We rent and sell inspection equipment to harbours, shipyards and fish farms, where divers now do most of the looking. We need a small remotely operated underwater vehicle with a camera and a gripper, flown from the surface through a tether.

1. Depth: 100 m of fresh or sea water, IP68.
2. It must hold its place in a current of 1 m/s from any level direction, turn on the spot, rise and dive.
3. The gripper must take objects up to 50 mm across, press with at least 70 N at the jaw tips and keep its hold if power fails. It must bring up 1.2 kg, weighed in water.
4. The camera must look 70 degrees up and 70 degrees down. Our water is murky: the light must be dimmed from the surface and re-aimed on deck with one hex key.
5. Two hours of ordinary inspection on a charge, from 14.8 V lithium-ion packs, which our chargers serve. The pack is changed on a wet deck, without tools and without exposing the electronics.
6. Our tether has two cores, which carry Ethernet but no power. Its plug fits a two-pin bulkhead socket with M10 thread; its thimble has a shackle with an 8 mm pin. The anchorage must take 350 N, for a vehicle snatched out of the water.
7. At most 600 mm long, 480 mm wide and 280 mm high, everything included. One person lifts it: 14 kg at most in air. It must hang close to neutral in fresh water and be trimmable for the sea.
8. We expect 1,000 a year, at a works cost of no more than 2,500 euros without tether.
9. The maker is a machining and moulding shop with hand assembly. It has no moulds for parts over 250 mm long, and it can't pressure-test cable entries.

# The design

**What the current asks**

I start with the side-on current, because it sizes the propulsion. A frame about 440 mm long and 250 mm high shows 0.11 m² to the flow. At 1 m/s and a drag factor of 1.2 that is 0.5 × 1000 × 1.2 × 0.11 = 66 N.

A 76 mm propeller taking 0.5 N m at 3,800 rpm absorbs 199 W. An ideal open disc would make 71 N of that. I count on 50 N ahead and 35 N in reverse, both to be tested.

The cheapest layout is two thrusters ahead, two upright and one across. The single cross thruster gives at most 50 N against 66 N, so it loses. Four level thrusters at 45 degrees to the keel can push every way, and they also turn the vehicle. Ahead or sideways, two run ahead and two in reverse, which gives 0.707 × (2 × 50 + 2 × 35) = 120 N. Diagonally only one of each pushes, with 85 N; the current then meets about 0.14 m² and asks for 84 N. Two upright thrusters do the lifting. Eight thrusters would add control of pitch, but also two more motors, controllers and cables. The cost aim speaks against them, but what follows for lifting stays open.

All six thrusters are one design but for the propeller's hand, so the other moulds each make 6,000 parts a year. The motor runs flooded: the stator is sealed in resin, and the shaft turns in two plastic bushes in one reamed bore. A dry motor would need a rotating seal at 10 bar in each of six places. Nozzle, motor base, nose cone and propeller are moulded in polycarbonate. Three propellers are right-handed and three left-handed.

**A frame that weighs little in water**

A moulded frame is out, since the side is longer than the shop's moulds. Welded aluminium would add weight that foam must carry again. I take HDPE sheet, which is slightly lighter than water and is routed without tooling. The side panels are 9.5 mm thick; the panels between them are 12.7 mm, because brass inserts sit in their edges. Six M5 screws hold each side. Two milled aluminium cradles join the centre panels and carry the upper tube.

Moulded ASA fairings over the centre panels hold foam floats up high. Lead sits under the bottom panel. That, with the battery low, keeps the vehicle upright.

**Keeping 100 metres of water out**

One large housing would be simplest, but changing the pack would open the electronics to spray. I use two: electronics in a tube on an axis 178 mm above the ground, battery in another at 68 mm.

The upper tube's diameter comes from the cable entries. There are fourteen: six thrusters, two lamp circuits, the gripper, two battery poles, tether, depth sensor and vent. In a 3 inch tube, with a 62 mm opening, ten entries on the largest possible circle stand 14.5 mm apart, and their heads are 16 mm wide. The 4 inch size lets them stand 20.4 mm apart, with four more in the middle.

Aluminium tube would go deeper, but 100 m doesn't need it and the cost aim speaks against it. Acrylic of 114.3 mm with a 6.35 mm wall, taken as endlessly long, buckles at 3000 / 3.45 × (6.35 / 54)³ = 1.4 MPa. The load is 1.0 MPa, and the flanges stiffen the ends. The 7 mm aluminium end cap sees 1.24 × (47 / 7)² = 56 MPa as a plain disc, and about 120 MPa between the four middle holes; 6061-T6 yields near 276 MPa.

Flanges and caps are turned and hard anodised. Each flange has two radial O-rings and a face ring. All cables are bought potted into their fittings and pressure-tested, since the shop can't test them. The shop only nuts or screws the fittings into the caps.

**Camera, light and current**

The camera tilts about the centre of a moulded polycarbonate dome. Camera and bracket weigh some 30 g at about 30 mm, which is 0.009 N m; the micro servo is rated at 0.06 N m.

Lamps beside the lens would light the murk in front of it, so the four 12 W lamps go to the side panels: the upper pair stands 189.5 mm off the keel, the lower pair 139 mm. Each swings about one screw, with a second in a curved slot. The upper pair's screw heads lie inside the panel, where a plain fairing would leave less than 10 mm in front of them; the hex key's short arm measures 18 mm. Fairings and floats are therefore notched there, which gives the key 19.8 mm and costs some 45 g of lift. Both sides have the notch, so that one mould still serves all four fairings.

Two hours at a mean of 9 A makes an 18 Ah pack. It gives 60 A continuously and 132 A for 10 s. Six thrusters at 19 A and 8.5 A for the rest come to 122.5 A, so the autopilot must cut thrust back after 10 s. The computer's 6 W crosses a 30 × 30 mm gap pad, squeezed to 6 mm, into the aluminium tray: 6 × 0.006 / (5 × 0.0009) = 8 K. Its way on through air and acrylic to the water is to be worked out.

**A grip that stays shut**

Jaws driven directly need 70 N × 72 mm = 5 N m each, and current to hold. I use an M6 × 1 lead screw that pulls a rod. The jaws hinge on the rod's clevis, and slots in them ride on two fixed screws, so 13.5 mm of stroke swings each jaw 34 degrees.

The shut position is the weakest. There 700 N at the rod gives 365 N on each fixed screw, with a lever of 16.6 mm: 84 N at the tips, 72 mm out, or 98 N at 62 mm. At a friction of 0.1 this takes 0.33 N m; the driver's limit of 3.3 A allows 0.45 N m. The thread's lead angle of 3.4 degrees is below its friction angle of 6.6, so the grip holds without current. Water at 100 m pushes the rod in with only 70 N. A ball thrust bearing takes the closing pull, and a rubber buffer ends the opening stroke.

The jaws are acetal, fork and clevis milled aluminium, and the body turned aluminium tube.

**Building it and changing the pack**

Thrusters, lamps and gripper are finished on the bench. The bottom panel gets battery tube, gripper and ballast; then come the port side panel, the two cross beams, the starboard side panel and the upright thrusters. The cables are nutted into the main cap while its inside is open to a socket. The wired tray follows, then tube and dome. For service the tube slides off forward, and the gripper comes off by two M5 screws, once its cable is unplugged behind the rear cap.

The cables run in looms under the centre panels and past the upright thrusters. The two battery cables stand in a loop behind the frame, so that the rear battery cap can be drawn out and laid aside. It passes 2.5 mm under the cradle. A nylon cord locks it: pull the cord, put a fingertip in the tube's notches and draw. The vent opens at 0.7 bar, so inner pressure loads the cord with at most 0.07 × 4,657 mm² = 326 N. That could shoot the cap at whoever pulls the cord. The vent must therefore also open by hand, and bar the cord until it has; how is to be worked out.

**Against the list**

1. Depth: the calculation holds for tube and cap, and for the dome with 0.3 × 2300 × (3 / 44)² = 3.2 MPa. The tube's margin of 1.4 is modest for acrylic, so its creep is to be worked out and the whole vehicle is to be tested under pressure.
2. Current: 120 N against 66 N from the side, or about 90 N once the pack is held to 60 A, but only 85 N against 84 N on the diagonal, with tether drag on top. The pilot must turn the bow into such a current; to be tested. That misses the target, so the thrusters, all six to stay one design, must be rated for more current, drawn only on the diagonal. There the pack can spare 60 − 8.5 − 2 × 19 = 13.5 A, enough for about 85 × (51.5 / 38)^(2/3) = 104 N; whether the 20 N left also hold the tether is to be tested. Motors, controllers, fuses and cables are to be worked out for it and will cost more. Turning, with 85 × (0.170 + 0.177) = 29.5 N m, rising with 70 N and diving with 100 N: met.
3. Gripper: 50 mm met, with 60 mm between the open jaws. 70 N: 84 N by calculation, before friction at the jaws' screws; to be tested. Holding without power met. Lifting 1.2 kg: to be tested. The 12 N of upright thrust are there, but the load's 2.8 N m tips the bow well down: righting is at most about 12 × 9.81 × 0.031 = 3.6 N m, an estimate. That is some 38 degrees, whose tangent is 2.8 / 3.6, so the lift isn't secured: more float above and lead below, or two more upright thrusters, must be worked out.
4. Camera: met. The servo turns 90 degrees each way, and the line of sight clears the dome's ring up to about 81; the ring enters the picture's edge earlier. Light: met. It is dimmed from the surface, and one 2 mm hex key re-aims all four lamps.
5. Two hours: not shown. 18 / 9 = 2.0 h leaves nothing for cold or age, and the 9 A are an estimate; that mean is to be tested, and must prove lower or the pack must grow. Voltage met. Pack change without tools: missed until the vent opens by hand and bars the cord; then to be tested with cold, wet hands. The electronics stay shut.
6. Tether: socket (two pins, M10) and shackle (8 mm pin, 10 mm hole) fit. At 350 N straight aft the two M5 bolts press the panel with 350 / (2 × 5 × 12.7) = 2.8 MPa, and HDPE yields near 25: met. A pull from above, before the vehicle swings into line, bends eye and panel and is to be calculated and tested. The eye is 109 mm off the keel, so a dragging tether also turns the vehicle, with 1.1 N m for each 10 N, which the autopilot must steer against.
7. Size: about 545 mm long with the jaws open, 418 mm wide, 252 mm high, within 600 × 480 × 280: met. Mass: about 12 kg of 14, met as an estimate. Trim: four 200 g weights, with six more places for sea water; to be tested in a tank. The notches' 45 g of lift aren't trimmed out yet: if the vehicle sinks in fresh water, the weight near the middle must be a lighter one.
8. Cost: not costed; the 2,500 euros stay in doubt until all parts, with the stronger thrusters, are priced. One thruster design, sheet panels, acrylic tubes and six thrusters instead of eight serve it.
9. Shop limits: met. No moulded part is over 250 mm, the fairing being the longest with 188, and all cable entries come tested.

Two more weak spots: the upper lamps stand outside the frame and can be knocked, so they need a guard, and the thruster cables carry 15.5 A on 1.3 mm² cores, which relies on water to cool them. Long runs on the bench are not allowed; the autopilot must cut them off, after a time yet to be set.

I haven't drawn the changes to vent, thrusters and righting, nor the lamps' guard, into the model that follows. All hold up its release.

design.py (build123d, millimetres) builds the pieces and their assembly, and ends with product, the parts list, where each made piece names the folder of its shop programs. Its other words: bodies: what moves as one, the first standing still; joins: how the copies of a body hold; joints: a tree, each at 0 in the pose drawn; stops: copies that meet at the end of a range; loops: pins that close a linkage; couples: gears, screws, belts and cables; order: each copy with the way it comes from, and how far; show: about six seconds of the product at work; yearly: how many are made in a year; spec: the ratings, loads, sizes and flows of such a product; drives: what moves each axis; tools: tool points with their payload; balances: it walks, flies, swims or balances; harnesses: wires and cables with their ends, holds and runs, cut to length. Part 1 of 4:

FILE: design.py
"""Six-thruster inspection ROV with a gripper. X runs to port, the bow points to -Y, Z is up."""

import functools
from collections import defaultdict
from math import atan2, cos, degrees, hypot, pi, radians, sin, sqrt

from build123d import *


# An outline is a list of corners (x, y, radius); a point (x, y) between two corners lies on the arc that joins them.
# A turned profile is a list of (radius, z).
PITCH = {2: 0.4, 2.5: 0.45, 3: 0.5, 4: 0.7, 5: 0.8, 6: 1, 8: 1.25, 10: 1.5}
CLEAR = {2: 2.4, 2.5: 2.9, 3: 3.4, 4: 4.5, 5: 5.5}
INSERT_LENGTH, SET_SCREW = {3: 4, 4: 8, 5: 10}, 4

# Frame: 3/8 and 1/2 inch HDPE sheet
WIDTH, SIDE_T, PANEL_T = 338, 9.5, 12.7
INNER = WIDTH / 2 - SIDE_T
DECK_Z, BOTTOM_Z = 158.5, 7.5
DECK_TOP, BOTTOM_TOP = DECK_Z + PANEL_T, BOTTOM_Z + PANEL_T
SIDE_HEIGHT, SIDE_EDGE = 252, 1.5
SIDE_HALF = [(128, 0, 20), (217, 61, 20), (219, 150), (203, 238, 22)]
SIDE_WINDOW_HALF, SIDE_WINDOW_TOP = [(112, 26, 10), (167, 57, 8), (126, 156, 6)], 161
SIDE_GRIP_HALF, SIDE_GRIP_TOP = [(82, 209, 6), (78, 231, 8)], 233
SIDE_CUTOUTS = [[(151, 153, 7), (193, 148, 9), (197, 84, 4), (186, 84, 4)], [(124, 230, 6), (184, 222, 5), (185, 202, 5), (133, 204, 8)]]
SIDE_SPARE_HOLES = [(0, 241), (9.5, 241), (60, 183)]
SIDE_TIE_HOLES = [(50, 240), (98, 235), (198, 153), (128, 10), (50, 10), (0, 10)]
SIDE_SPARE_MOUNT = (116, 187)
DECK_INNER, DECK_START, DECK_END, DECK_BOW, WELL_R = 63, 28, 211, 218, 51
DECK_SCREWS, BOTTOM_SCREW = (86, 174), 99
DECK_TIES = {"aft tie": (142, 160, -90), "middle tie": (142, 68, -90), "loop tie": (108, 110, -140), "spare tie": (110, 68, -32), "tool tie": (82, 68, -105)}  # x, y and the cables' heading
TIE_SPAN, WELL_TIE = 16, (154.5, 34)  # a tie passes two holes; beside the upright thruster, one hole and the well's edge
SPLICE, SPLICE_SPOT = (14, 28, 8), (142, 76)  # the moulded joint from which a side's two lamps are fed
BOTTOM_QUARTER = [(INNER, 121, 1), (INNER, 82, 1), (100, 80), (42, 70, 22)]
SADDLE_LOBE = [(42, -62, 6), (100, -62, 8), (118, -81, 10), (INNER, -82, 1)]  # widens the port front arm under the gripper's saddle
BALLAST, BALLAST_SEAT = (52, 50, 7.3), 3
BALLAST_SPOTS = [(-124, -100), (124, -100), (-124, 100), (8, 12)]  # trimmed level against the gripper; whether it still floats with the floats notched is to be tested in a tank
TRIM_SPOTS = [(-62, -100), (0, -95), (62, -100), (-27, 95), (27, 95), (124, 100)]  # for further weights in sea water

PAD_X, PAD_Z, PAD_PITCH, PAD_HALF, PAD_END = 50.5, -23, 19, 14, -37.5
VECTOR = 45  # off the keel, for equal thrust ahead and sideways; all four level thrusters alike
FRONT_MOUNT, REAR_MOUNT, UPRIGHT_X, UPRIGHT_Z = (98, 143), (88, 162), INNER - PAD_X, 192
LIP_R, LIP, NOZZLE_LENGTH, THROAT_R, THROAT_Z, EXIT_R = 46.3, 2.2, 43, 39, -32, 41
VANE_Z, TAIL_R, TAIL_Z, SHELL = -41, 18, -68, 2
VANE = [(4, VANE_Z), (40.3, VANE_Z), (40, -45), (30, -55), (4, -65)]
FOOT_R, FOOT_D, FOOT_TOP = 45.8, 6, 1
BASE_R, BASE_TOP, BASE_FLOOR, NOSE_Z, NOSE_SCREW, NOSE_SEAT = 19, 16, -6, 45, 14.4, 18.5
ARM = [(17.5, BASE_TOP), (BASE_R + 1, BASE_TOP), (42, FOOT_TOP), (44, FOOT_TOP), (44, -LIP), (40, -LIP), (17.5, 5)]
STEM_D, STEM_END, LEAD_X = 10, -28, 10.5
BUSH_BORE, BUSH_D, BUSH_LENGTH, BUSH_FLANGE, BUSH_PRESS = 5, 7, 4, 11, 0.02
STATOR_D, RING_BORE, RING_D, RING_TOP = 28, 29, 35, -8
ROTOR_TOP, ROTOR_STEP, ROTOR_END, HUB_SCREW = -29.2, -31.5, -35.5, 9
COLLAR_Z, COLLAR_D, COLLAR_H = 17.1, 10, 6
PROP_D, PROP_PITCH, BLADES, BLADE_Z, BLADE_EDGE, HUB_R, HUB_TOP = 76, 85, 3, -29.5, 0.9, 19.6, -21.5
BLADE_ROWS = [(15, 15, 3), (22, 18, 2.6), (30, 17, 2.1), (39, 12, 1.6)]  # radius, width, thickness

# Fairing: the origin lies on the centre panel, on the upright thruster's axis
FAIRING_WALL, FAIRING_EDGE, SCOOP_EDGE, FAIRING_RISE = 2, 13, 4, 80
FAIRING_FOOT = (46, 28, 209, 216, 18)  # half width, near end, far corners, far middle, corner radius
FAIRING_HEAD = (42.5, 56, 188, 195, 18)
CROWN_Y, CROWN_Z, CROWN_ALONG, CROWN_ACROSS = 30, 75, 1000, 190
VENTS, VENT = [(side * 13.5 + k * 4, y) for side in (-1, 1) for k in (-1, 0, 1) for y in (73, 81)], (5.5, 1.5)
FAIRING_POSTS = [(side * x, y) for side in (-1, 1) for x, y in ((29, 202.5), (36, 49))]
KEY_NOTCH = (29, 167, 40)  # half width left between the notches, their near end, their floor
FLOAT_WIDTH, FLOAT_RIBS = 76, (90, 165)
FLOAT = [(53.2, 0, 1), (58, 0, 3), (68, 3), (78, 0, 3), (92, 0, 3), (101, 3, 12), (175, 3, 12), (184, 0, 3), (199.2, 0, 1), (199, 23, 10), (189.5, 54, 9), (128, 61.8), (58, 66.3, 11), (53.9, 44, 20)]

# Pressure tubes, 4 and 3 inch series: outside, bore, seal seat, length, flange bore, bolt circle, radial grooves' root, face ring's bore,
# spigot's length, and the places of the radial rings, which are greased, stretched by 2 to 3% and squeezed by 15%
MAIN = dict(d=114.3, bore=101.6, seat=103, length=298, throat=85, bolts=108, ring=98, face_ring=94, spigot=16, grooves=(-4.5, -11))
POD = dict(d=88.9, bore=76.2, seat=77, length=222, throat=62, bolts=82.6, ring=72, face_ring=68, spigot=22, grooves=(-9, -14.5))
MAIN_Z, POD_Z = 178, 68
FLANGE_LIP, CAP_T, CAP_SCREWS = 6, 7, 6
GROOVE_W, RADIAL_CORD, FACE_CORD, SPIGOT_PLAY = 4, 3, 2, 0.15
LOCK_CORD, LOCK_GROOVE, LOCK_R, LOCK_Z, LOCK_LAND = 2, 2.2, 39.4, 3, 4.5  # a cord lies half in the battery tube, half in its flange
LOCK_MOUTH, LOCK_BREAK, LOCK_LEAD = (0.5, 1), 0.3, 2.3  # chamfers of the mouth and of the cord's groove, and the lead-in behind them
PRY_NOTCH = (16, LOCK_LAND)  # the cord goes in here, and a fingertip or lever gets behind the flange
DOME_R, DOME_WALL, DOME_RIM = 45.5, 3, 50.8
DOME_FLAT = 50.3  # on the rim's outer edge; the gate is cut off here, clear of the seal and of the ring's recess
PORT_D = 10.2  # M10 penetrators
SPANNER, JACKET_SEAT = {6: 8, 10: 13}, 2  # across the penetrators' heads and nuts: a socket of 18.5 goes between them
PORT_OUTER, PORT_INNER = 33, 9.5
POD_PORTS = [(-18, -8), (18, -8), (0, 16)]
CRADLE_Y, CRADLE_W, CRADLE_R, CRADLE_TOP, CRADLE_STEP, CRADLE_EAR, CRADLE_PITCH = 141, 22, 65, -7, -19.7, 3.5, 11
CRADLE_KEEL = 63  # the battery tube's caps pass under it
CLIP_SCREW, CLIP_T, CLIP_W = (56, -24), 1.5, 7.5
EYE_T, EYE_RIM, EYE_REACH, EYE_D, EYE_PITCH, EYE_Y = 3, 10, 27, 10, 26, 205.5  # the tether's anchor under the starboard rear panel
CLAMP_Y, CLAMP_W, CLAMP_R, CLAMP_EAR, CLAMP_BOLT, CLAMP_FOOT, CLAMP_GAP = 42, 16, 48.5, 8, (55, 4), 26, 0.5
BATTERY_D, BATTERY_LENGTH, BATTERY_PAD, PAD_FITTED, SLEEVE_WALL = 75, 146, 12, 9, 5.6
SLEEVE_LENGTH = POD["length"] - 2 * POD["spigot"] - BATTERY_LENGTH - PAD_FITTED

# Tray: u runs across, w up from the tube's axis
PLATE_T, DISC_D, ROD, ROD_LENGTH = 3, 100.6, (19, 41), 127
RING_Y = MAIN["length"] / 2 - MAIN["spigot"] - PLATE_T
BULKHEAD_Y = RING_Y - 2 * ROD_LENGTH
TRAY_HALF, TRAY_BAY, TRAY_TAB = 48, 38, (43, 6)
TRAY_FRONT, TRAY_REAR, TRAY_WINDOW, TRAY_PLAY, CABLE_WAY = -84, 104, (38, 63), 0.5, 32
STACK_Y, STACK_HOLES, BOARD, BOARD_T = -25.5, (58, 49), (65, 56), 1.6  # Raspberry Pi HAT pattern
STACK_LOW, HAT_GAP, POWER_GAP = 6, 11, 15
PROCESSOR, GAP_PAD = (-3, 4), (30, 30, 7)  # the processor's place on the computer, and the pad under it before it is squeezed
ESC, ESC_Y, ESC_ROWS = (36, 17, 10), 84, (28, 10, -8)
BLOCK, BLOCK_Y, BLOCK_BOLTS, BLOCK_EAR = (22, 76, 13), 23, (42.5, -42.5), 3
WAY_PITCH, WAY_HEIGHT, BOARD_WAY, FEED_WAY = 9, 7, -21.5, -32
WAYS = [*(w + k * WAY_PITCH / 2 for w in ESC_ROWS for k in (1, -1)), BOARD_WAY]
SENSOR_Y, SENSOR_R, SENSOR_T = 84, 8.5, 12
MODEM_X, MODEM_TERMINAL, MODEM_WAYS = 47, (8, 11, 10), {"supply": 17, "tether": 2}  # its terminals stand clear of the power board
TILT_Y, SERVO_X, SERVO_HORN, SERVO_EARS, HORN_SCREW = -155, 6, 15, (-19.2, 8.6), 6
SHEET, SERVO_SHEET, SERVO_WEB, SERVO_FOOT, SERVO_FOOT_HOLES = 1.5, 2, 21, 24, (10, 19)
TIE_POST = (-CABLE_WAY, -15)  # for the camera's lead
CAMERA, CAMERA_HOLES, CAMERA_AHEAD, CAMERA_POST = 32, 28, 15.5, 3

# Lamp: Z points along the beam from the bezel's face, the bracket's foot toward +X
LAMP_R, LAMP_BEZEL, LAMP_FLANGE, LAMP_NECK, LAMP_END, LAMP_BACK = 19.5, -6, -11, -38, -44.5, -50.5
LAMP_BARREL, LAMP_THREAD, LAMP_CAP_R, LAMP_BOLT_R, LAMP_SEAT = 14.5, 28, 18.5, 17.2, -2.2
LAMP_ROOM, LAMP_FLOOR, LAMP_BORE, LAMP_PORT = 12.2, -16.5, 11.25, 6
LAMP_WEB, LAMP_WAY, LAMP_WAY_Y = -20, 3.5, 8.2  # the web is solid under the LED, and takes its heat to the water
LAMP_LEDGE, LAMP_LEDGE_R, LAMP_BOARD_T = -24, 10.5, 0.8
LAMP_PLUG, LAMP_PLUG_RING, LAMP_RIM, LAMP_BOSS_R, LAMP_HOLLOW = -40.3, -42.6, -47, 11.5, 9.2
LAMP_RIBS = (-41, -44.5)  # grooves round the ring nut
LED, LED_BASE, LED_BASE_T, LED_SCREW, REFLECTOR_THROAT = 7, 23.5, 1.6, 9.4, 5
BRACKET_END = LAMP_NECK + 0.7  # clear of the ring nut
LAMP_RINGS, LAMP_CORD, GLASS_D, GLASS_T = (26.5, 20), 1.5, 30.5, 3
GLASS_SEAT, GLASS_LIP, GLASS_PLAY, CUSHION, REFLECTOR_GAP = -7.4, -3, 0.2, (27, 1.8), 0.5  # a second O-ring under the bezel's lip keeps a disc of 2.8 to 3.2 on its seal
REFLECTOR_TOP = GLASS_SEAT - REFLECTOR_GAP
LAMP_FOOT, LAMP_PIVOT, LAMP_NOTCH = 20.5, -34, 4
LOW_LAMP, HIGH_LAMP, HIGH_LAMP_DIP = (-180, 63), (-174, 228), 15
LAMP_SLOTS = [(LOW_LAMP, 160, 70), (HIGH_LAMP, 182, 40)]  # pivot, start angle, sweep

# Gripper: X points forward from the jaw pin, with the jaws shut
JAW_PIN, GRIPPER_YAW = (46, -203, 50), 16
STROKE, JAW_SWING, GUIDE_PIN, PIN_D = 13.5, 34, (-1, 17), 5
JAW_T, JAW_ROOT_T, JAW_ROOT, JAW_HUB, JAW_LAP, LAP_PLAY = 20, 10, 10, 7, 53, 0.2
JAW = [(0, 0.2, 0), (12, 0.2, 0), (33, 3.2), (55, 0.2, 0), (63, -6, 8), (71, -10.5, 1), (72.5, 0), (71, 10.5, 1), (64, 7, 4), (34, 23), (-9.5, 27.5, 5), (-3, 5, 0)]
JAW_WINDOW = [(14, 7, 3), (33, 8.5), (55, 7, 2), (35, 18), (14, 22, 4)]
JAW_TEETH = range(17, 50, 4)
FORK_BACK, FORK_BASE, FORK_ROOT, FORK_GAP, FORK_T, FORK_SCREW = -30, -24, -15, 10.4, 21.6, 10.5
FORK_HALF = [(FORK_BACK, 18, 1), (-16, 25, 6), (4.5, 22, 4), (4.5, 12, 3), (-7, 12, 3), (-14, 16.5, 3.5), (FORK_BASE, 16.5, 3.2)]
CLEVIS_BACK, CLEVIS_ROOT, CLEVIS_W = -21, -10.5, 10
GRIP_R, GRIP_TUBE_R, GRIP_NOSE, GRIP_TUBE, GRIP_COLLAR, MOTOR_TUBE = 18, 16, 16, 88, 2, 91.5
GRIP_BORE, GRIP_THREAD, GRIP_GROOVE, GRIP_SPIGOT, GRIP_RING = 27, 29, 24.2, 16, 13.2  # size 021 O-rings
GRIP_NUT, GRIP_PORT = 9, 6
PLUG_RIM, PLUG_SEAT, PLUG_FLOOR, PLUG_RINGS, PLUG_THREAD = 2, 3.5, 6, (7.5, 11), 8  # forward from the gripper's tail
PLUG_BOSS_R, PLUG_HOLLOW, PLUG_RECESS = 12, 10.5, (16, 10, -4, 2.5)  # the cores turn in the recess: length, width, place, floor
ROD_D, GLAND_D, GLAND_DEPTH = 9.5, 15.6, 4.6  # size 204 X-ring
ROD_FLATS, ROD_FLATS_X, ROD_FLATS_W = 8, -25.5, 5  # for a spanner, ahead of the seal's track
BUFFER_D, BUFFER_T, BUFFER_WASHER, SLOT_SPARE = 16, 5, 1.6, 0.8
ROD_BACK = FORK_BACK - GRIP_NOSE - GRIP_SPIGOT - STROKE - BUFFER_T
NUT_LENGTH, NUT_THREAD, NUT_FLANGE = 31, 12, 5
DOWEL_D, DOWEL_HOLE, DOWEL_R, DOWEL_LENGTH, DOWEL_SEAT = 4, 3.98, 8.5, 35, 9
MOTOR_D, MOTOR_LENGTH, MOTOR_SCREW, THRUST_SEAT, THRUST_T, SCREW_HEAD, SCREW_LENGTH = 25, 48, 8.5, 22.6, 4.5, 15, 42.5  # the screw's tip stays clear of the rod when the jaws are pressed shut
END_PLAY, SHIM_T = 0.1, 0.5  # the stack is gauged and shimmed to 0.05 to 0.15 of play; the gearbox's shaft floats further, and so takes no thrust
SADDLE_X, SADDLE_W, SADDLE_HALF, SADDLE_BOLT, SADDLE_PITCH, STRAP_EAR = -130, 20, 27, 22.5, 16, 11
HOOK_X, HOOK_LAP, HOOK_R, HOOK_PLAY, HOOK_SIDE, HOOK_INSIDE = -24.5, 2, 2.3, 0.3, -33, -GRIP_TUBE_R - 0.2
KNOB_R, KNOB_NECK, KNOB_TOP = 6, 10, 19


def polar(radius, angle):
    return radius * cos(radians(angle)), radius * sin(radians(angle))


def circle_of(radius, count, start=0):
    return [polar(radius, start + 360 * k / count) for k in range(count)]


def diamond(centre, turn=0):
    """The four M3 holes of a thruster's pad."""
    return [(centre[0] + x, centre[1] + y) for x, y in circle_of(PAD_PITCH / 2, 4, turn)]


def bolt_circle(tube):
    return circle_of(tube["bolts"] / 2, CAP_SCREWS, 90)


def corners_of(length, width):
    return [(x * length / 2, y * width / 2) for x in (-1, 1) for y in (-1, 1)]


def both_sides(points):
    return sorted({(side * x, y) for x, y in points for side in (-1, 1)})


def mirrored(half, *middle):
    """An outline from its half at +X."""
    return [*half, *middle, *((-p[0], *p[1:]) for p in reversed(half))]


def outline(points, plane=Plane.XY):
    """A face bounded by lines and arcs, with its corners rounded."""
    ring = [*points, points[0]]
    with BuildSketch(plane) as sketch:
        with BuildLine():
            for k, (a, b) in enumerate(zip(ring, ring[1:])):
                if len(b) == 2:
                    ThreePointArc(a[:2], b, ring[k + 2][:2])
                elif len(a) == 3:
                    Line(a[:2], b[:2])
        make_face()
        for x, y, radius in (p for p in points if len(p) == 3 and p[2]):
            fillet(sketch.vertices().sort_by_distance((x, y, 0))[0], radius)
    return sketch.sketch


def sharp(points):
    return [(x, y, 0) for x, y in points]


def half_section(profile):
    return outline(sharp(profile), Plane.XZ)


def band(inner, outer, low, high):
    """The section of a plain ring."""
    return half_section([(inner, low), (outer, low), (outer, high), (inner, high)])


def face_groove(bore, cord, z, way=-1):
    """The section of an O-ring's groove in an end face, for a quarter's squeeze."""
    middle = (bore + cord) / 2
    return band(middle - 0.7 * cord, middle + 0.7 * cord, *sorted((z, z + way * 0.75 * cord)))


def discs(spots, d, plane=Plane.XY):
    with BuildSketch(plane) as sketch:
        with Locations(*spots):
            Circle(d / 2)
    return sketch.sketch


def at_z(z):
    return Plane.XY.offset(z)


def frame(origin, z_dir=(0, 0, 1), x_dir=None):
    return Location(Plane(origin=origin, z_dir=z_dir, x_dir=x_dir))


UP, DOWN, ON_BASE = (0, 0, 1), (0, 0, -1), (Align.CENTER, Align.CENTER, Align.MIN)
GRIPPER = Pos(*JAW_PIN) * Rot(0, 0, -90 - GRIPPER_YAW)
SADDLE_SCREWS = [tuple((GRIPPER * Pos(SADDLE_X, side * SADDLE_PITCH / 2)).position)[:2] for side in (-1, 1)]
RODS = corners_of(2 * ROD[0], 2 * ROD[1])
MAIN_PORTS = [*circle_of(PORT_OUTER, 10, 90), *corners_of(2 * PORT_INNER, 2 * PORT_INNER)]
DECK_INSERTS = [*((INNER, y, 1, 5) for y in DECK_SCREWS), *((DECK_INNER, CRADLE_Y + k * CRADLE_PITCH / 2, -1, 4) for k in (-1, 1))]  # x, y, outward, thread
BOTTOM_INSERTS = [(side * INNER, y, side, 5) for side in (-1, 1) for y in (-BOTTOM_SCREW, BOTTOM_SCREW)]
EYE_SCREWS = circle_of(EYE_PITCH / 2, 2)
TIE_HOLES = [(x + u, y + v) for x, y, turn in DECK_TIES.values() for u, v in circle_of(TIE_SPAN / 2, 2, turn + 90)]
FRAME_SCREWS = both_sides([*((y, DECK_Z + PANEL_T / 2) for y in DECK_SCREWS), (BOTTOM_SCREW, BOTTOM_Z + PANEL_T / 2)])


# ---------------------------------------------------------------- frame


def make_side_panel():
    with BuildPart() as panel:
        extrude(outline(mirrored(SIDE_HALF, (0, SIDE_HEIGHT))), SIDE_T, UP)
        windows = [mirrored(SIDE_WINDOW_HALF, (0, SIDE_WINDOW_TOP)), mirrored(SIDE_GRIP_HALF, (0, SIDE_GRIP_TOP))]
        windows += [[(side * x, y, r) for x, y, r in cutout] for cutout in SIDE_CUTOUTS for side in (-1, 1)]
        for window in windows:
            extrude(outline(window), SIDE_T, UP, mode=Mode.SUBTRACT)
        fillet(panel.faces().filter_by(Plane.XY).edges(), SIDE_EDGE)
        with BuildSketch():  # the lamps swing in these slots
            for pivot, start, sweep in LAMP_SLOTS:
                with BuildLine(mode=Mode.PRIVATE):
                    arc = CenterArc(pivot, PAD_PITCH, start, sweep)
                SlotArc(arc, CLEAR[3])
        extrude(amount=SIDE_T, dir=UP, mode=Mode.SUBTRACT)
        small = [*diamond((0, UPRIGHT_Z)), *both_sides(SIDE_SPARE_HOLES + diamond(SIDE_SPARE_MOUNT)), LOW_LAMP, HIGH_LAMP]
        for spots, d in ((small, CLEAR[3]), (both_sides(SIDE_TIE_HOLES), CLEAR[4]), (FRAME_SCREWS, CLEAR[5])):
            extrude(discs(spots, d), SIDE_T, mode=Mode.SUBTRACT)
    return panel.part


def insert_holes(inserts):
    """The seats of the brass inserts in a panel's edges."""
    with BuildPart() as holes:
        for x, y, outward, thread in inserts:
            with Locations(frame((x, y, PANEL_T / 2), (-outward, 0, 0))):
                Cylinder((thread + 1) / 2, INSERT_LENGTH[thread] + 2, align=ON_BASE)
                with Locations((0, 0, INSERT_LENGTH[thread] + 2)):
                    Cone((thread + 1) / 2, 0, 0.3 * (thread + 1), align=ON_BASE)
    return holes.part


def centre_panel(mount):
    well = sqrt(WELL_R**2 - DECK_START**2)
    with BuildPart() as panel:
        edge = [(INNER, DECK_START, 1), (INNER, DECK_END, 1), (UPRIGHT_X, DECK_BOW), (DECK_INNER, DECK_END + 1, 16), (DECK_INNER, DECK_START, 1.5)]
        extrude(outline([*edge, (UPRIGHT_X - well, DECK_START, 1.5), (UPRIGHT_X, WELL_R), (UPRIGHT_X + well, DECK_START, 3)]), PANEL_T, UP)
        extrude(discs([WELL_TIE, *diamond(mount, VECTOR), *((UPRIGHT_X + x, y) for x, y in FAIRING_POSTS)], CLEAR[3]), PANEL_T, mode=Mode.SUBTRACT)
        add(insert_holes(DECK_INSERTS), mode=Mode.SUBTRACT)
    return panel.part


def make_front_panel():
    with BuildPart() as panel:
        add(centre_panel(FRONT_MOUNT))
        extrude(discs([SPLICE_SPOT], 3.3), PANEL_T, mode=Mode.SUBTRACT)
    return panel.part


def make_rear_panel():
    with BuildPart() as panel:
        add(centre_panel(REAR_MOUNT))
        extrude(discs(TIE_HOLES, CLEAR[4]), PANEL_T, mode=Mode.SUBTRACT)
        extrude(discs([(UPRIGHT_X + x, EYE_Y) for x, _ in EYE_SCREWS], CLEAR[5]), PANEL_T, mode=Mode.SUBTRACT)
    return panel.part


def make_bottom_panel():
    half = [*BOTTOM_QUARTER, *((p[0], -p[1], *p[2:]) for p in reversed(BOTTOM_QUARTER))]
    with BuildPart() as panel:
        extrude(outline([*BOTTOM_QUARTER, *SADDLE_LOBE, *mirrored(half)[len(half) - 1 :]]), PANEL_T, UP)
        for spots, d in ((BALLAST_SPOTS + TRIM_SPOTS, 3.3), (corners_of(2 * CLAMP_FOOT, 2 * CLAMP_Y), CLEAR[4]), (SADDLE_SCREWS, CLEAR[5])):
            extrude(discs(spots, d), PANEL_T, mode=Mode.SUBTRACT)
        add(insert_holes(BOTTOM_INSERTS), mode=Mode.SUBTRACT)
    return panel.part


def make_cradle():
    seat, ear = MAIN["d"] / 2, DECK_INNER - CRADLE_EAR
    half = [(*polar(CRADLE_R, -32), 0), (DECK_INNER, -24, 4), (DECK_INNER, CRADLE_TOP, 0.5), (ear, CRADLE_TOP, 1), (ear, CRADLE_STEP, 2.6), (sqrt(seat**2 - CRADLE_STEP**2), CRADLE_STEP, 1)]
    with BuildPart() as cradle:
        extrude(outline([*mirrored(half, (0, -seat)), (0, -CRADLE_KEEL)]), CRADLE_W / 2, both=True)
        screws = [(DECK_Z + PANEL_T / 2 - MAIN_Z, k * CRADLE_PITCH / 2) for k in (-1, 1)]
        extrude(discs(screws, CLEAR[4], Plane.YZ), DECK_INNER, both=True, mode=Mode.SUBTRACT)
        extrude(discs(both_sides([CLIP_SCREW]), 3, at_z(CRADLE_W / 2)), -10, mode=Mode.SUBTRACT)
    return cradle.part


def make_tether_eye():
    """The tether's thimble is shackled here, behind the looms and beside the battery cables; two bolts lead its pull into the panel's plane"""
    with BuildPart() as eye:
        extrude(outline(mirrored([(EYE_PITCH / 2 + EYE_RIM, -EYE_RIM, 6), (EYE_PITCH / 2 + EYE_RIM, EYE_RIM, EYE_RIM), (7, EYE_REACH + EYE_RIM, EYE_RIM)])), EYE_T, UP)
        extrude(discs(EYE_SCREWS, CLEAR[5]), EYE_T, mode=Mode.SUBTRACT)
        extrude(discs([(0, EYE_REACH)], EYE_D), EYE_T, mode=Mode.SUBTRACT)
    return eye.part


CLIP_HOLES = [polar(MAIN["bolts"] / 2, -30), CLIP_SCREW]


def make_tube_clip():
    (x0, y0), (x1, y1) = CLIP_HOLES
    with BuildPart() as clip:
        with BuildSketch():
            SlotCenterPoint(((x0 + x1) / 2, (y0 + y1) / 2), (x1, y1), CLIP_W)
        extrude(amount=CLIP_T / 2, both=True)
        extrude(discs(CLIP_HOLES, CLEAR[3]), CLIP_T, both=True, mode=Mode.SUBTRACT)
    return clip.part


def make_battery_clamp():
    base, ear = BOTTOM_TOP - POD_Z, -CLAMP_GAP - CLAMP_EAR
    reach, (bolt_x, bolt_z) = CLAMP_BOLT[0] + 4.5, CLAMP_BOLT
    half = [(CLAMP_FOOT + 5, base, 2), (*polar(CLAMP_R, -46), 7), polar(CLAMP_R, -30), (sqrt(CLAMP_R**2 - ear**2), ear, 6.5), (reach, ear, 1), (reach, -CLAMP_GAP, 1)]
    with BuildPart() as clamp:
        extrude(outline(mirrored(half)), CLAMP_W / 2, both=True)
        Cylinder(POD["d"] / 2, CLAMP_W, mode=Mode.SUBTRACT)
        for spots, d in (([(CLAMP_FOOT, 0)], 4), ([(bolt_x, bolt_z)], 3), ([(bolt_x, -bolt_z)], CLEAR[3])):
            extrude(discs(both_sides(spots), d, Plane.XZ), -base, mode=Mode.SUBTRACT)
    return clamp.part


@functools.cache
def fairing_body(wall):
    """The fairing's outer body, or with a wall the room inside it."""
    with BuildPart() as body:
        plans = []
        for (half, near, corner, far, radius), z in ((FAIRING_FOOT, 0), (FAIRING_HEAD, FAIRING_RISE)):
            plans.append(outline(mirrored([(half - wall, near + wall, radius - wall), (half - wall, corner - wall, radius - wall)], (0, far - wall)), at_z(z)))
        loft(plans, ruled=True)
        add(crown(wall), mode=Mode.INTERSECT)
        fillet(body.faces().sort_by(Axis.Z)[-1].edges(), FAIRING_EDGE - wall)
        Cone(WELL_R + wall, WELL_R + wall + 1.5, FAIRING_RISE, align=ON_BASE, mode=Mode.SUBTRACT)  # the upright thruster's wash passes here
        fillet([edge for edge in body.faces().filter_by(GeomType.CONE).edges() if edge.center().Z > 1], SCOOP_EDGE - wall)
        add(key_notches(wall), mode=Mode.SUBTRACT)
    return body.part


def key_notches(wall):
    """Room for a hex key at the upper lamps' screws; on both sides, so that one mould serves all four fairings."""
    half, near, floor = (v - wall for v in KEY_NOTCH)
    with BuildPart() as notches:
        with BuildSketch(at_z(floor)):
            with Locations((half + 15, near + 30), (-half - 15, near + 30)):
                Rectangle(30, 60)
        extrude(amount=FAIRING_RISE, taper=-1)
    return notches.part


def crown(wall):
    """All that lies under the fairing's roof, which is curved along and across."""
    half, sections = 55, []
    for y in (15, 120, 225):
        top = CROWN_Z - wall - (y - CROWN_Y) ** 2 / (2 * CROWN_ALONG)
        sections.append(outline(mirrored([(half, -5, 0), (half, top - half**2 / (2 * CROWN_ACROSS), 0)], (0, top)), Plane.XZ.offset(-y)))
    with BuildPart() as roof:
        loft(sections)
    return roof.part


def fairing_room():
    """The room inside the fairing, between its screw posts."""
    with BuildPart() as room:
        add(fairing_body(FAIRING_WALL))
        with Locations(*FAIRING_POSTS):
            Cone(2.9, 3.7, FAIRING_RISE, align=ON_BASE, mode=Mode.SUBTRACT)
            Cone(1.2, 1.05, 11, align=ON_BASE)
        for x, y in both_sides([(FLOAT_WIDTH / 2 + 5.5, y) for y in FLOAT_RIBS]):  # ribs that hold the float
            with BuildSketch():
                with Locations((x, y)):
                    Rectangle(10, 1)
            extrude(amount=FAIRING_RISE, taper=-0.55, mode=Mode.SUBTRACT)
    return room.part


def fairing_vents():
    with BuildPart() as vents:
        with BuildSketch(at_z(CROWN_Z - 8)):
            with Locations(*VENTS):
                SlotOverall(*VENT, rotation=90)
        extrude(amount=10)
    return vents.part


def make_fairing():
    with BuildPart() as fairing:
        add(fairing_body(0))
        add(fairing_room(), mode=Mode.SUBTRACT)
        add(fairing_vents(), mode=Mode.SUBTRACT)
    return fairing.part


def make_float():
    half, near, floor = (v - FAIRING_WALL - 1.5 for v in KEY_NOTCH)
    with BuildPart() as block:
        extrude(outline(FLOAT), FLOAT_WIDTH / 2, both=True)
        with Locations(*((near + 30, floor + 30, side * (half + 30)) for side in (-1, 1))):  # clear of the fairing's notches
            Box(60, 60, 60, mode=Mode.SUBTRACT)
    return block.part


def make_ballast():
    with BuildPart() as weight:
        with BuildSketch():
            RectangleRounded(*BALLAST[:2], 6)
        extrude(amount=BALLAST[2])
        fillet(weight.edges().group_by(Axis.Z)[-1], 2.5)
        with Locations((0, 0, BALLAST[2])):
            CounterBoreHole(CLEAR[4] / 2, 4.5, BALLAST[2] - BALLAST_SEAT)
    return weight.part


# ---------------------------------------------------------------- thruster


def struts(profile, thick, thin, start):
    """Four radial struts of one side view, thinner downstream."""
    top, low = max(z for _, z in profile), min(z for _, z in profile)
    with BuildPart() as strut:
        extrude(half_section(profile), thick, both=True)
        extrude(outline(sharp(mirrored([(thin / 2, low - 1), (thick / 2, top + 1)])), Plane.YZ), PAD_X, (1, 0, 0), mode=Mode.INTERSECT)
    return [strut.part.rotate(Axis.Z, start + 90 * k) for k in range(4)]


def pad_cores():
    """The inserts' seats in the pad, and the pockets between them"""
    with BuildPart() as cores:
        with Locations(*(frame((PAD_X, y, PAD_Z + z), (-1, 0, 0)) for y, z in [(0, 0), *corners_of(16.5, 16.5)])):
            Cone(3.7, 3.3, 14, align=ON_BASE)
        with BuildSketch(Plane.YZ.offset(PAD_X)):
            with Locations((0, -3 * LIP)):
                SlotOverall(25, 5)
        extrude(amount=-7, taper=1.5)
        extrude(discs(diamond((0, PAD_Z)), 4, Plane.YZ.offset(PAD_X)), -5.5)
    return cores.part


def make_nozzle():
    wall = [(LIP_R - LIP, -LIP, 0), (LIP_R, 0), (LIP_R + LIP, -LIP, 0), (45, -23), (EXIT_R, -NOZZLE_LENGTH, 0), (THROAT_R - 0.3, -NOZZLE_LENGTH, 0), (THROAT_R - 0.3, VANE_Z, 0), (THROAT_R, THROAT_Z, 0)]
    with BuildPart() as nozzle:
        pad = outline(mirrored([(PAD_HALF - 0.5, PAD_END, 4), (PAD_HALF + 0.5, -LIP, 0)]), Plane.YZ.offset(PAD_X))
        extrude(pad, 14, (-1, 0, 0))
        revolve(half_section([(0, 0), (LIP_R, 0), (THROAT_R + 1, -NOZZLE_LENGTH), (0, -NOZZLE_LENGTH)]), Axis.Z, mode=Mode.SUBTRACT)
        add(pad_cores(), mode=Mode.SUBTRACT)
        revolve(outline(wall, Plane.XZ).rotate(Axis.Z, 160), Axis.Z)
        extrude(discs(diamond((0, PAD_Z)), 4, Plane.YZ.offset(PAD_X)), -5.5, mode=Mode.SUBTRACT)
        add(struts(VANE, 2.4, 1.3, 45))
        revolve(outline([(0, VANE_Z, 0), (TAIL_R, VANE_Z, 0), (12, -56), (1.2, TAIL_Z, 0), (0, TAIL_Z, 0)], Plane.XZ), Axis.Z)
        revolve(outline([(0, VANE_Z, 0), (TAIL_R - SHELL, VANE_Z, 0), (10.2, -55), (1, TAIL_Z + 3, 0), (0, TAIL_Z + 3, 0)], Plane.XZ), Axis.Z, mode=Mode.SUBTRACT)
        with BuildSketch(at_z(-LIP)):  # seats of the base's feet
            with PolarLocations(LIP_R, 4):
                Rectangle(8, FOOT_D + 0.3)
        extrude(amount=LIP + 1, mode=Mode.SUBTRACT)
        extrude(discs(circle_of(FOOT_R, 4), 1.75, at_z(-LIP)), -7, mode=Mode.SUBTRACT)
    return nozzle.part


def moulded_base():
    """The motor base as it leaves the mould, its bore cored undersize."""
    stem, floor, cored = STEM_D / 2 - 0.03, BASE_FLOOR + 2.5, BUSH_D / 2 - 0.3
    bore = [(cored, BASE_TOP), (cored - 0.35, BASE_FLOOR), (cored, STEM_END)]
    cup = [(stem - 0.3, STEM_END), (stem, BASE_FLOOR), (BASE_R - 0.5, BASE_FLOOR), (BASE_R, BASE_TOP), (BASE_R - SHELL, BASE_TOP), (BASE_R - SHELL - 0.5, floor), (5.8, floor), (5.4, BASE_TOP)]
    with BuildPart() as base:
        revolve(half_section(bore + cup).rotate(Axis.Z, 135), Axis.Z)
        add(struts(ARM, 3.2, 2.3, 0))
        with Locations(*((x, y, -LIP) for x, y in circle_of(FOOT_R, 4))):
            Cone(FOOT_D / 2 - 0.04, FOOT_D / 2, FOOT_TOP + LIP, align=ON_BASE)
            Cylinder(CLEAR[2] / 2, FOOT_TOP + LIP, align=ON_BASE, mode=Mode.SUBTRACT)
        with Locations(*((x, y, floor) for x, y in circle_of(NOSE_SCREW + 0.6, 2, 90))):  # bosses for the nose cone
            Cone(3, 2.6, BASE_TOP - floor, align=ON_BASE)
        with Locations(*((x, y, BASE_TOP - 9) for x, y in circle_of(NOSE_SCREW, 2, 90))):
            Cone(0.8, 0.92, 9, align=ON_BASE, mode=Mode.SUBTRACT)
        extrude(discs([(LEAD_X, 0)], 7.5, at_z(BASE_FLOOR)), floor - BASE_FLOOR, mode=Mode.SUBTRACT)
    return base.part


def make_motor_base():
    """One reamed bore carries both bushes in line."""
    with BuildPart() as base:
        add(moulded_base())
        extrude(discs([(0, 0)], BUSH_D - BUSH_PRESS, at_z(STEM_END)), BASE_TOP - STEM_END, mode=Mode.SUBTRACT)
    return base.part


def make_potting():
    floor = BASE_FLOOR + 2.5
    with BuildPart() as resin:
        revolve(half_section([(5.83, floor), (BASE_R - SHELL - 0.53, floor), (BASE_R - SHELL - 0.13, BASE_TOP - 4), (5.51, BASE_TOP - 4)]).rotate(Axis.Z, 135), Axis.Z)
        for spots, d in ((circle_of(NOSE_SCREW + 0.6, 2, 90), 6.1), ([(LEAD_X, 0)], 7.5)):
            extrude(discs(spots, d, at_z(floor)), BASE_TOP - floor, mode=Mode.SUBTRACT)
    return resin.part


def nose_body(wall):
    with BuildPart() as body:
        with BuildSketch(Plane.XZ):
            with Locations((0, BASE_TOP)):
                Ellipse(BASE_R - wall, NOSE_Z - BASE_TOP - wall)
                Rectangle(BASE_R, NOSE_Z, align=(Align.MAX, Align.MIN), mode=Mode.INTERSECT)
        revolve(axis=Axis.Z)
    return body.part


def nose_room():
    """The room inside the nose cone, between its two screw wells."""
    with BuildPart() as room:
        add(nose_body(SHELL))
        with BuildSketch(at_z(BASE_TOP)):
            with PolarLocations(NOSE_SCREW + 3, 2, 90):
                SlotOverall(14, 8)
        extrude(amount=NOSE_Z - BASE_TOP, taper=-0.8, mode=Mode.SUBTRACT)
    return room.part


def make_nose_cone():
    with BuildPart() as cone:
        add(nose_body(0))
        add(nose_room(), mode=Mode.SUBTRACT)
        with BuildSketch(at_z(NOSE_SEAT)):
            with PolarLocations(NOSE_SCREW + 3, 2, 90):
                SlotOverall(10.6, 4.6)
        extrude(amount=NOSE_Z - NOSE_SEAT, taper=-0.8, mode=Mode.SUBTRACT)
        extrude(discs(circle_of(NOSE_SCREW, 2, 90), CLEAR[2], at_z(BASE_TOP)), NOSE_SEAT - BASE_TOP, mode=Mode.SUBTRACT)
        with BuildSketch(at_z(BASE_TOP)):  # the cable leaves here
            with Locations((LEAD_X + 6, 0)):
                SlotOverall(19, 9)
        extrude(amount=NOSE_Z - BASE_TOP, taper=-1, mode=Mode.SUBTRACT)
    return cone.part


def blade_plane(radius):
    return Plane.YZ.offset(radius)


def blade_slope(radius, hand):
    """Rise over run of the blade's chord, for one pitch from hub to tip."""
    return hand * PROP_PITCH / (2 * pi * max(radius, HUB_R - 2))


def propeller(hand):
    sections = []
    for radius, width, thickness in BLADE_ROWS:
        y, rise, edge = width / 2, blade_slope(radius, hand) * width / 2, BLADE_EDGE / 2
        foil = [(-y, BLADE_Z - rise + edge, 0), (0, BLADE_Z + thickness / 2), (y, BLADE_Z + rise + edge, 0), (y, BLADE_Z + rise - edge, 0), (0, BLADE_Z - thickness / 2), (-y, BLADE_Z - rise - edge, 0)]
        sections.append(outline(foil, blade_plane(radius)))
    with BuildPart() as blade:
        loft(sections)
        Cylinder(PROP_D / 2, 100, rotation=(0, 0, 180), mode=Mode.INTERSECT)
    with BuildPart() as screw:
        revolve(half_section([(0, ROTOR_END - SHELL), (HUB_R - 0.1, ROTOR_END - SHELL), (HUB_R, BLADE_Z), (HUB_R - 0.1, HUB_TOP), (0, HUB_TOP)]).rotate(Axis.Z, 60), Axis.Z)
        with PolarLocations(0, BLADES):
            add(blade.part)
        with Locations((0, 0, ROTOR_END)):
            Cone(RING_D / 2 + 0.1, RING_D / 2 + 0.35, HUB_TOP - ROTOR_END, align=ON_BASE, mode=Mode.SUBTRACT)
        extrude(discs(circle_of(HUB_SCREW, 2), CLEAR[3], at_z(ROTOR_END)), -SHELL, mode=Mode.SUBTRACT)
    return screw.part


def make_right_propeller():
    return propeller(1)


def make_left_propeller():
    return propeller(-1)


def make_rotor_base():
    bore, spigot, rim = BUSH_BORE / 2, RING_BORE / 2 - 0.03, RING_D / 2
    with BuildPart() as base:
        revolve(half_section([(bore, ROTOR_TOP - 0.3), (bore + 0.3, ROTOR_TOP), (spigot - 0.4, ROTOR_TOP), (spigot, ROTOR_TOP - 0.4), (spigot, ROTOR_STEP), (rim, ROTOR_STEP), (rim, ROTOR_END + 0.5), (rim - 0.5, ROTOR_END), (bore, ROTOR_END)]), Axis.Z)
        extrude(discs(circle_of(HUB_SCREW, 2), 3, at_z(ROTOR_END)), ROTOR_TOP - ROTOR_END, mode=Mode.SUBTRACT)
    return base.part


SHAFT_FLAT, SHAFT_PRESS, SHAFT_PLAY = 2, 0.03, 0.08  # the pressed end is knurled


def make_rotor_shaft():
    press, run, top = (BUSH_BORE + SHAFT_PRESS) / 2, (BUSH_BORE - SHAFT_PLAY) / 2, COLLAR_Z + COLLAR_H + 1
    with BuildPart() as shaft:
        revolve(half_section([(0, ROTOR_END), (press, ROTOR_END), (press, ROTOR_TOP - 0.5), (run, ROTOR_TOP), (run, top - 0.5), (run - 0.5, top), (0, top)]), Axis.Z)
        with Locations((-SHAFT_FLAT - 1, 0, COLLAR_Z + COLLAR_H / 2)):
            Box(2, BUSH_BORE, 4, mode=Mode.SUBTRACT)
    return shaft.part


def make_stator():
    with BuildPart() as stator:
        revolve(band(STEM_D / 2, STATOR_D / 2, STEM_END + 1, BASE_FLOOR), Axis.Z)
        with BuildSketch(at_z(STEM_END + 4)):  # gaps between the twelve teeth
            with PolarLocations(STATOR_D / 2, 12, 15):
                Rectangle(3, 1.5)
        extrude(amount=15, mode=Mode.SUBTRACT)
    return stator.part


def make_magnet_ring():
    with BuildPart() as ring:
        revolve(band(RING_BORE / 2, RING_D / 2, ROTOR_STEP, RING_TOP), Axis.Z)
        with BuildSketch(at_z(RING_TOP)):  # gaps between the fourteen magnets
            with PolarLocations(RING_BORE / 2, 14, 10):
                Rectangle(3.4, 1.2)
        extrude(amount=-17, mode=Mode.SUBTRACT)
    return ring.part


def make_bush():
    with BuildPart() as bush:
        revolve(band(BUSH_BORE / 2, BUSH_D / 2, 1 - BUSH_LENGTH, 0), Axis.Z)
        revolve(band(BUSH_BORE / 2, BUSH_FLANGE / 2, 0, 1), Axis.Z)
    return bush.part


def make_collar():
    with BuildPart() as collar:
        revolve(band(BUSH_BORE / 2, COLLAR_D / 2, 0, COLLAR_H), Axis.Z)
        extrude(discs([(0, COLLAR_H / 2)], 3, Plane.YZ), -COLLAR_D, mode=Mode.SUBTRACT)
    return collar.part


# ---------------------------------------------------------------- pressure tubes


def sleeve(bore, d, length):
    with BuildPart() as tube:
        revolve(band(bore / 2, d / 2, 0, length), Axis.Z)
    return tube.part


def pressure_tube(tube, lead):
    """Both ends are bored for the flanges' O-rings, behind a lead-in"""
    seat, depth = tube["seat"] / 2, tube["spigot"]
    mouth = [(tube["d"] / 2, 0), *lead, (seat, depth + 1), (tube["bore"] / 2, depth + 2)]
    with BuildPart() as wall:
        revolve(half_section([*mouth, *((r, tube["length"] - z) for r, z in reversed(mouth))]), Axis.Z)
    return wall.part


def make_main_tube():
    return pressure_tube(MAIN, [(MAIN["seat"] / 2 + 0.7, 0), (MAIN["seat"] / 2, 2)])


def lock_groove(z):
    return band(LOCK_R - LOCK_GROOVE / 2, LOCK_R + LOCK_GROOVE / 2, z - LOCK_GROOVE / 2, z + LOCK_GROOVE / 2)


def make_battery_tube():
    """The spigot's nose is piloted in the seat before the first ring reaches the cord's groove, so the rings pass groove and notches without touching"""
    edge = LOCK_GROOVE / 2
    with BuildPart() as tube:
        add(pressure_tube(POD, [(LOCK_R + LOCK_MOUTH[0], 0), (LOCK_R, LOCK_MOUTH[1]), (LOCK_R, LOCK_LAND), (POD["seat"] / 2, LOCK_LAND + LOCK_LEAD)]))
        for z in (LOCK_Z, POD["length"] - LOCK_Z):
            revolve(lock_groove(z), Axis.Z, mode=Mode.SUBTRACT)
            revolve(half_section([(LOCK_R, z - edge - LOCK_BREAK), (LOCK_R + LOCK_BREAK, z - edge), (LOCK_R + LOCK_BREAK, z + edge), (LOCK_R, z + edge + LOCK_BREAK)]), Axis.Z, mode=Mode.SUBTRACT)
        with BuildSketch(Plane.YZ):
            with Locations((0, 0), (0, POD["length"])):
                RectangleRounded(PRY_NOTCH[0], 2 * PRY_NOTCH[1], 2)
        extrude(amount=POD["d"], both=True, mode=Mode.SUBTRACT)
    return tube.part


def make_locking_cord():
    with BuildPart() as cord:
        revolve(discs([(LOCK_R, 0)], LOCK_CORD, Plane.XZ), Axis.Z, 350)
        with BuildSketch():  # pull tab
            with Locations((LOCK_R + 5, 0)):
                RectangleRounded(11, 7, 2)
        extrude(amount=0.75, both=True)
    return cord.part

def seal_flange(tube):
    """The tube ends at z = 0; the spigot carries two radial O-rings, the lip a face ring."""
    rim, spigot, throat, root, end = tube["d"] / 2, tube["seat"] / 2 - SPIGOT_PLAY, tube["throat"] / 2, tube["ring"] / 2, -tube["spigot"]
    grooves = [p for z in tube["grooves"] for p in ((spigot, z + GROOVE_W / 2), (root, z + GROOVE_W / 2), (root, z - GROOVE_W / 2), (spigot, z - GROOVE_W / 2))]
    with BuildPart() as flange:
        revolve(half_section([(throat, FLANGE_LIP), (rim - 0.4, FLANGE_LIP), (rim, FLANGE_LIP - 0.4), (rim, 0), (spigot, 0), *grooves, (spigot, end + 1.5), (spigot - 0.6, end), (throat + 0.5, end), (throat, end + 0.5)]), Axis.Z)
        revolve(face_groove(tube["face_ring"], FACE_CORD, FLANGE_LIP), Axis.Z, mode=Mode.SUBTRACT)
        extrude(discs(bolt_circle(tube), 3), FLANGE_LIP, mode=Mode.SUBTRACT)
    return flange.part


def make_main_flange():
    with BuildPart() as flange:
        add(seal_flange(MAIN))
        extrude(discs(RODS, 3, at_z(-MAIN["spigot"])), 7, mode=Mode.SUBTRACT)
    return flange.part


def make_battery_flange():
    root, land, spigot = POD["ring"] / 2, LOCK_R - SPIGOT_PLAY, POD["seat"] / 2 - SPIGOT_PLAY
    with BuildPart() as flange:
        add(seal_flange(POD))
        revolve(half_section([(root, 0), (land, 0), (land, -LOCK_LAND), (spigot, -LOCK_LAND - LOCK_LEAD), (root, -LOCK_LAND)]), Axis.Z)
        revolve(lock_groove(-LOCK_Z), Axis.Z, mode=Mode.SUBTRACT)
    return flange.part


def end_cap(tube, ports=()):
    with BuildPart() as cap:
        Cylinder(tube["d"] / 2, CAP_T, align=ON_BASE)
        chamfer(cap.edges().filter_by(GeomType.CIRCLE), 0.3)
        extrude(discs(bolt_circle(tube), CLEAR[3]), CAP_T, mode=Mode.SUBTRACT)
        if ports:
            extrude(discs(ports, PORT_D), CAP_T, mode=Mode.SUBTRACT)
    return cap.part


def make_main_cap():
    return end_cap(MAIN, MAIN_PORTS)


def make_battery_front_cap():
    return end_cap(POD)


def make_battery_rear_cap():
    return end_cap(POD, POD_PORTS)


def make_dome_ring():
    with BuildPart() as ring:
        add(end_cap(MAIN))
        revolve(half_section([(0, 0), (DOME_RIM + 0.25, 0), (DOME_RIM + 0.25, DOME_WALL), (DOME_R + 1, DOME_WALL), (DOME_R + 1, CAP_T - 1), (DOME_R + 2, CAP_T), (0, CAP_T)]), Axis.Z, mode=Mode.SUBTRACT)
    return ring.part


def make_dome():
    inner = DOME_R - DOME_WALL
    with BuildPart() as dome:
        revolve(outline([(inner, 0, 0), (DOME_RIM, 0, 0), (DOME_RIM - 0.1, DOME_WALL, 0), (sqrt(DOME_R**2 - DOME_WALL**2), DOME_WALL, 0.8), polar(DOME_R, 45), (0, DOME_R, 0), (0, inner, 0), polar(inner, 45)], Plane.XZ), Axis.Z)
        split(bisect_by=Plane.YZ.offset(DOME_FLAT), keep=Keep.BOTTOM)
    return dome.part


def penetrator(thread, head, height, shank, jacket=0, cores=0):
    """A flanged hexagon bolt, potted round its cable's jacket; with a bore for the cores, the jacket ends in the head. The O-ring under the flange is drawn as part of it"""
    with BuildPart() as bolt:
        revolve(half_section([(0, -shank), (thread / 2, -shank), (thread / 2, 0), (head / 2, 0), (head / 2, 2.5), (0.39 * head, 2.5), (0.39 * head, height), (0, height)]), Axis.Z)
        extrude(hexagon(SPANNER[thread]), 0.6 * head)
        if jacket:
            extrude(discs([(0, 0)], jacket, at_z(JACKET_SEAT)), height, mode=Mode.SUBTRACT)
            extrude(discs([(0, 0)], cores or jacket, at_z(-shank)), shank + height, mode=Mode.SUBTRACT)
    return bolt.part


def make_battery():
    with BuildPart() as pack:
        Cylinder(BATTERY_D / 2, BATTERY_LENGTH, align=ON_BASE)
        fillet(pack.edges().filter_by(GeomType.CIRCLE), 2)
        with Locations((0, 0, BATTERY_LENGTH)):
            Box(23, 12, 4, align=ON_BASE)  # XT90 socket
    return pack.part


def make_battery_sleeve():
    """Keeps the pack off its plug and leads; PVC pipe 75 x 5.6"""
    return sleeve(BATTERY_D - 2 * SLEEVE_WALL, BATTERY_D, SLEEVE_LENGTH)


def make_battery_pad():
    """A soft foam ring, squeezed by a quarter between sleeve and pack, which it presses against the front flange"""
    return sleeve(50, POD["bore"] + 1.3, BATTERY_PAD)


# ---------------------------------------------------------------- tray and camera

STACK_SPOTS = [(STACK_Y + y, w) for y, w in corners_of(*STACK_HOLES)]


def make_tray():
    """X runs along the tube, Y up."""
    with BuildPart() as tray:
        with BuildSketch():
            with Locations(((RING_Y + BULKHEAD_Y) / 2, 0)):
                with Locations((TRAY_PLAY / 2, 0)):
                    Rectangle(RING_Y - BULKHEAD_Y - TRAY_PLAY, 2 * TRAY_HALF)
                with Locations((0, TRAY_TAB[0]), (0, -TRAY_TAB[0])):
                    Rectangle(RING_Y - BULKHEAD_Y + 2 * PLATE_T - 0.6, TRAY_TAB[1])
            for start, end in ((BULKHEAD_Y - 10, TRAY_FRONT), TRAY_WINDOW, (TRAY_REAR, RING_Y + 10)):
                with Locations(((start + end) / 2, 0)):
                    RectangleRounded(end - start, 2 * TRAY_BAY, 4, mode=Mode.SUBTRACT)
        extrude(amount=PLATE_T)
        extrude(discs(STACK_SPOTS, CLEAR[2.5]), PLATE_T, mode=Mode.SUBTRACT)
        extrude(discs([(BLOCK_Y, w) for w in BLOCK_BOLTS], CLEAR[3]), PLATE_T, mode=Mode.SUBTRACT)
    return tray.part


def tray_disc():
    with BuildPart() as disc:
        with BuildSketch():
            Circle(DISC_D / 2)
            with Locations((0, TRAY_TAB[0]), (0, -TRAY_TAB[0])):
                Rectangle(PLATE_T + TRAY_PLAY, TRAY_TAB[1] + TRAY_PLAY, mode=Mode.SUBTRACT)
        extrude(amount=PLATE_T)
        extrude(discs(RODS, CLEAR[3]), PLATE_T, mode=Mode.SUBTRACT)
    return disc.part


def make_tray_ring():
    with BuildPart() as ring:
        add(tray_disc())
        Cylinder(TRAY_BAY - 1, PLATE_T, align=ON_BASE, mode=Mode.SUBTRACT)
    return ring.part


def make_bulkhead():
    with BuildPart() as bulkhead:
        add(tray_disc())
        extrude(discs(circle_of(CABLE_WAY, 2), 22), PLATE_T, mode=Mode.SUBTRACT)
        extrude(discs([TIE_POST], CLEAR[2.5]), PLATE_T, mode=Mode.SUBTRACT)
        extrude(discs([(SERVO_X - x, 0) for x in SERVO_FOOT_HOLES], CLEAR[3]), PLATE_T, mode=Mode.SUBTRACT)
    return bulkhead.part


def angle(long_leg, short_leg, width, t):
    """A bent strip with its outer corner on the Y axis: one leg lies along X, the other stands along Z."""
    section = [(long_leg, 0, 0), (long_leg, t, 0), (t, t, t), (t, short_leg, 0), (0, short_leg, 0), (0, 0, 2 * t)]
    with BuildPart() as strip:
        extrude(outline(section, Plane.XZ), width / 2, both=True)
    return strip.part


SERVO_REACH = BULKHEAD_Y - PLATE_T - TILT_Y
CAMERA_REACH = SERVO_X + SERVO_HORN + SHEET


def make_servo_bracket():
    with BuildPart() as bracket:
        add(angle(SERVO_REACH + 12, SERVO_FOOT, SERVO_WEB, SERVO_SHEET))
        fillet(bracket.edges().filter_by(Axis.Z).group_by(Axis.X)[-1], 6)
        with Locations((SERVO_REACH + sum(SERVO_EARS) / 2, 0)):
            Box(23.4, 12.8, 2 * SERVO_SHEET, mode=Mode.SUBTRACT)  # micro servo's window
        extrude(discs([(SERVO_REACH + x, 0) for x in SERVO_EARS], 2), SERVO_SHEET, mode=Mode.SUBTRACT)
        extrude(discs([(0, z) for z in SERVO_FOOT_HOLES], CLEAR[3], Plane.YZ), SERVO_SHEET, mode=Mode.SUBTRACT)
    return bracket.part


def make_camera_bracket():
    with BuildPart() as bracket:
        add(angle(CAMERA_REACH + CAMERA / 2 + 1, CAMERA_AHEAD + SHEET + 7, CAMERA + 2, SHEET))
        fillet(bracket.edges().filter_by(Axis.Z).group_by(Axis.X)[-1], 2)
        fillet(bracket.edges().filter_by(Axis.X).group_by(Axis.Z)[-1], 10)
        extrude(discs([(CAMERA_REACH + x, y) for x, y in corners_of(CAMERA_HOLES, CAMERA_HOLES)], CLEAR[2]), SHEET, mode=Mode.SUBTRACT)
        extrude(discs([(y, CAMERA_AHEAD + SHEET) for y in (-HORN_SCREW, HORN_SCREW)], CLEAR[2], Plane.YZ), SHEET, mode=Mode.SUBTRACT)
    return bracket.part


def make_camera():
    posts = corners_of(CAMERA_HOLES, CAMERA_HOLES)
    with BuildPart() as camera:
        extrude(discs(posts, 3.8), CAMERA_POST)
        with Locations((0, 0, CAMERA_POST)):
            Box(CAMERA, CAMERA, BOARD_T, align=ON_BASE)
            Box(17, 17, 6, align=ON_BASE)
            Cylinder(7, 14, align=ON_BASE)
        revolve(half_section([(0, 16), (8.5, 16), (8.5, 20), (6.5, 20), (4, 18.8), (0, 19.5)]), Axis.Z)  # M12 lens
        with Locations((CAMERA / 2 - 2.5, 0, CAMERA_POST)):
            Box(5, 9, 5, align=ON_BASE)  # JST GH socket
        extrude(discs(posts, 2.2), CAMERA_POST + BOARD_T, mode=Mode.SUBTRACT)
    return camera.part


def make_servo_case():
    with BuildPart() as case:
        with Locations((sum(SERVO_EARS) / 2, 0, -15.9)):
            Box(22.8, 12.2, 22.7, align=ON_BASE)
        with Locations((sum(SERVO_EARS) / 2, 0, 0)):
            Box(32.3, 12.2, 2.5, align=ON_BASE)
        Cylinder(5.8, 10.8, align=ON_BASE)
        extrude(discs([(0, 0)], 4.9, at_z(8.8)), 2, mode=Mode.SUBTRACT)
        extrude(discs([(x, 0) for x in SERVO_EARS], 2.2), 2.5, mode=Mode.SUBTRACT)
    return case.part


def make_servo_horn():
    with BuildPart() as horn:
        revolve(half_section([(0, 8.8), (2.4, 8.8), (2.4, 11.2), (3.6, 11.2), (3.6, SERVO_HORN), (0, SERVO_HORN)]), Axis.Z)
        with BuildSketch(at_z(SERVO_HORN)):
            SlotCenterToCenter(2 * HORN_SCREW, 6, rotation=90)
        extrude(amount=-2.6)
        extrude(discs(circle_of(HORN_SCREW, 2, 90), 2, at_z(12)), 3, mode=Mode.SUBTRACT)
    return horn.part


def hat_board():
    """A Raspberry Pi HAT's outline and holes."""
    with BuildPart() as board:
        with BuildSketch():
            RectangleRounded(*BOARD, 3)
        extrude(amount=BOARD_T)
        extrude(discs(corners_of(*STACK_HOLES), 2.7), BOARD_T, mode=Mode.SUBTRACT)
    return board.part


def make_autopilot_board():
    return hat_board()


TOOL_SOCKET, SOCKET_PEGS, PEG_HOLE = (-22, -18.5), [(-7.18, 0), (-7.18, 5)], 1.7  # Molex Nano-Fit, 3 ways


def make_power_board():
    with BuildPart() as board:
        add(hat_board())
        extrude(discs([(TOOL_SOCKET[0] + x, TOOL_SOCKET[1] + y) for x, y in SOCKET_PEGS], PEG_HOLE), BOARD_T, mode=Mode.SUBTRACT)
    return board.part


PORTS_X, ETHERNET_Y, USB_Y = 54.5, 17.8, (-1, -19)  # Raspberry Pi 4


def module(blocks):
    """A bought board, 85 x 56, with its larger parts as (x, y, length, width, height)."""
    with BuildPart() as board:
        with BuildSketch():
            with Locations((10, 0)):
                RectangleRounded(85, BOARD[1], 3)
        extrude(amount=BOARD_T)
        extrude(discs(corners_of(*STACK_HOLES), 2.7), BOARD_T, mode=Mode.SUBTRACT)
        for x, y, *size in [(PORTS_X - 10.5, ETHERNET_Y, 21, 16, 13.5), *blocks]:
            with Locations((x, y, BOARD_T)):
                Box(*size, align=ON_BASE)
    return board.part


def make_computer():
    return module([*((PORTS_X - 8.5, y, 17, 14, 16) for y in USB_Y), (0, STACK_HOLES[1] / 2, 51, 5, 2.4), (*PROCESSOR, 15, 15, 2.4), (13, 4, 10, 14, 1.2)])


def make_gap_pad():
    """Squeezed between computer and tray, it takes the processor's heat into the tray"""
    with BuildPart() as pad:
        Box(*GAP_PAD, align=ON_BASE)
    return pad.part


def make_tether_interface():
    return module([*((MODEM_X, -w, *MODEM_TERMINAL) for w in MODEM_WAYS.values()), (0, 0, 38, 28, 6)])
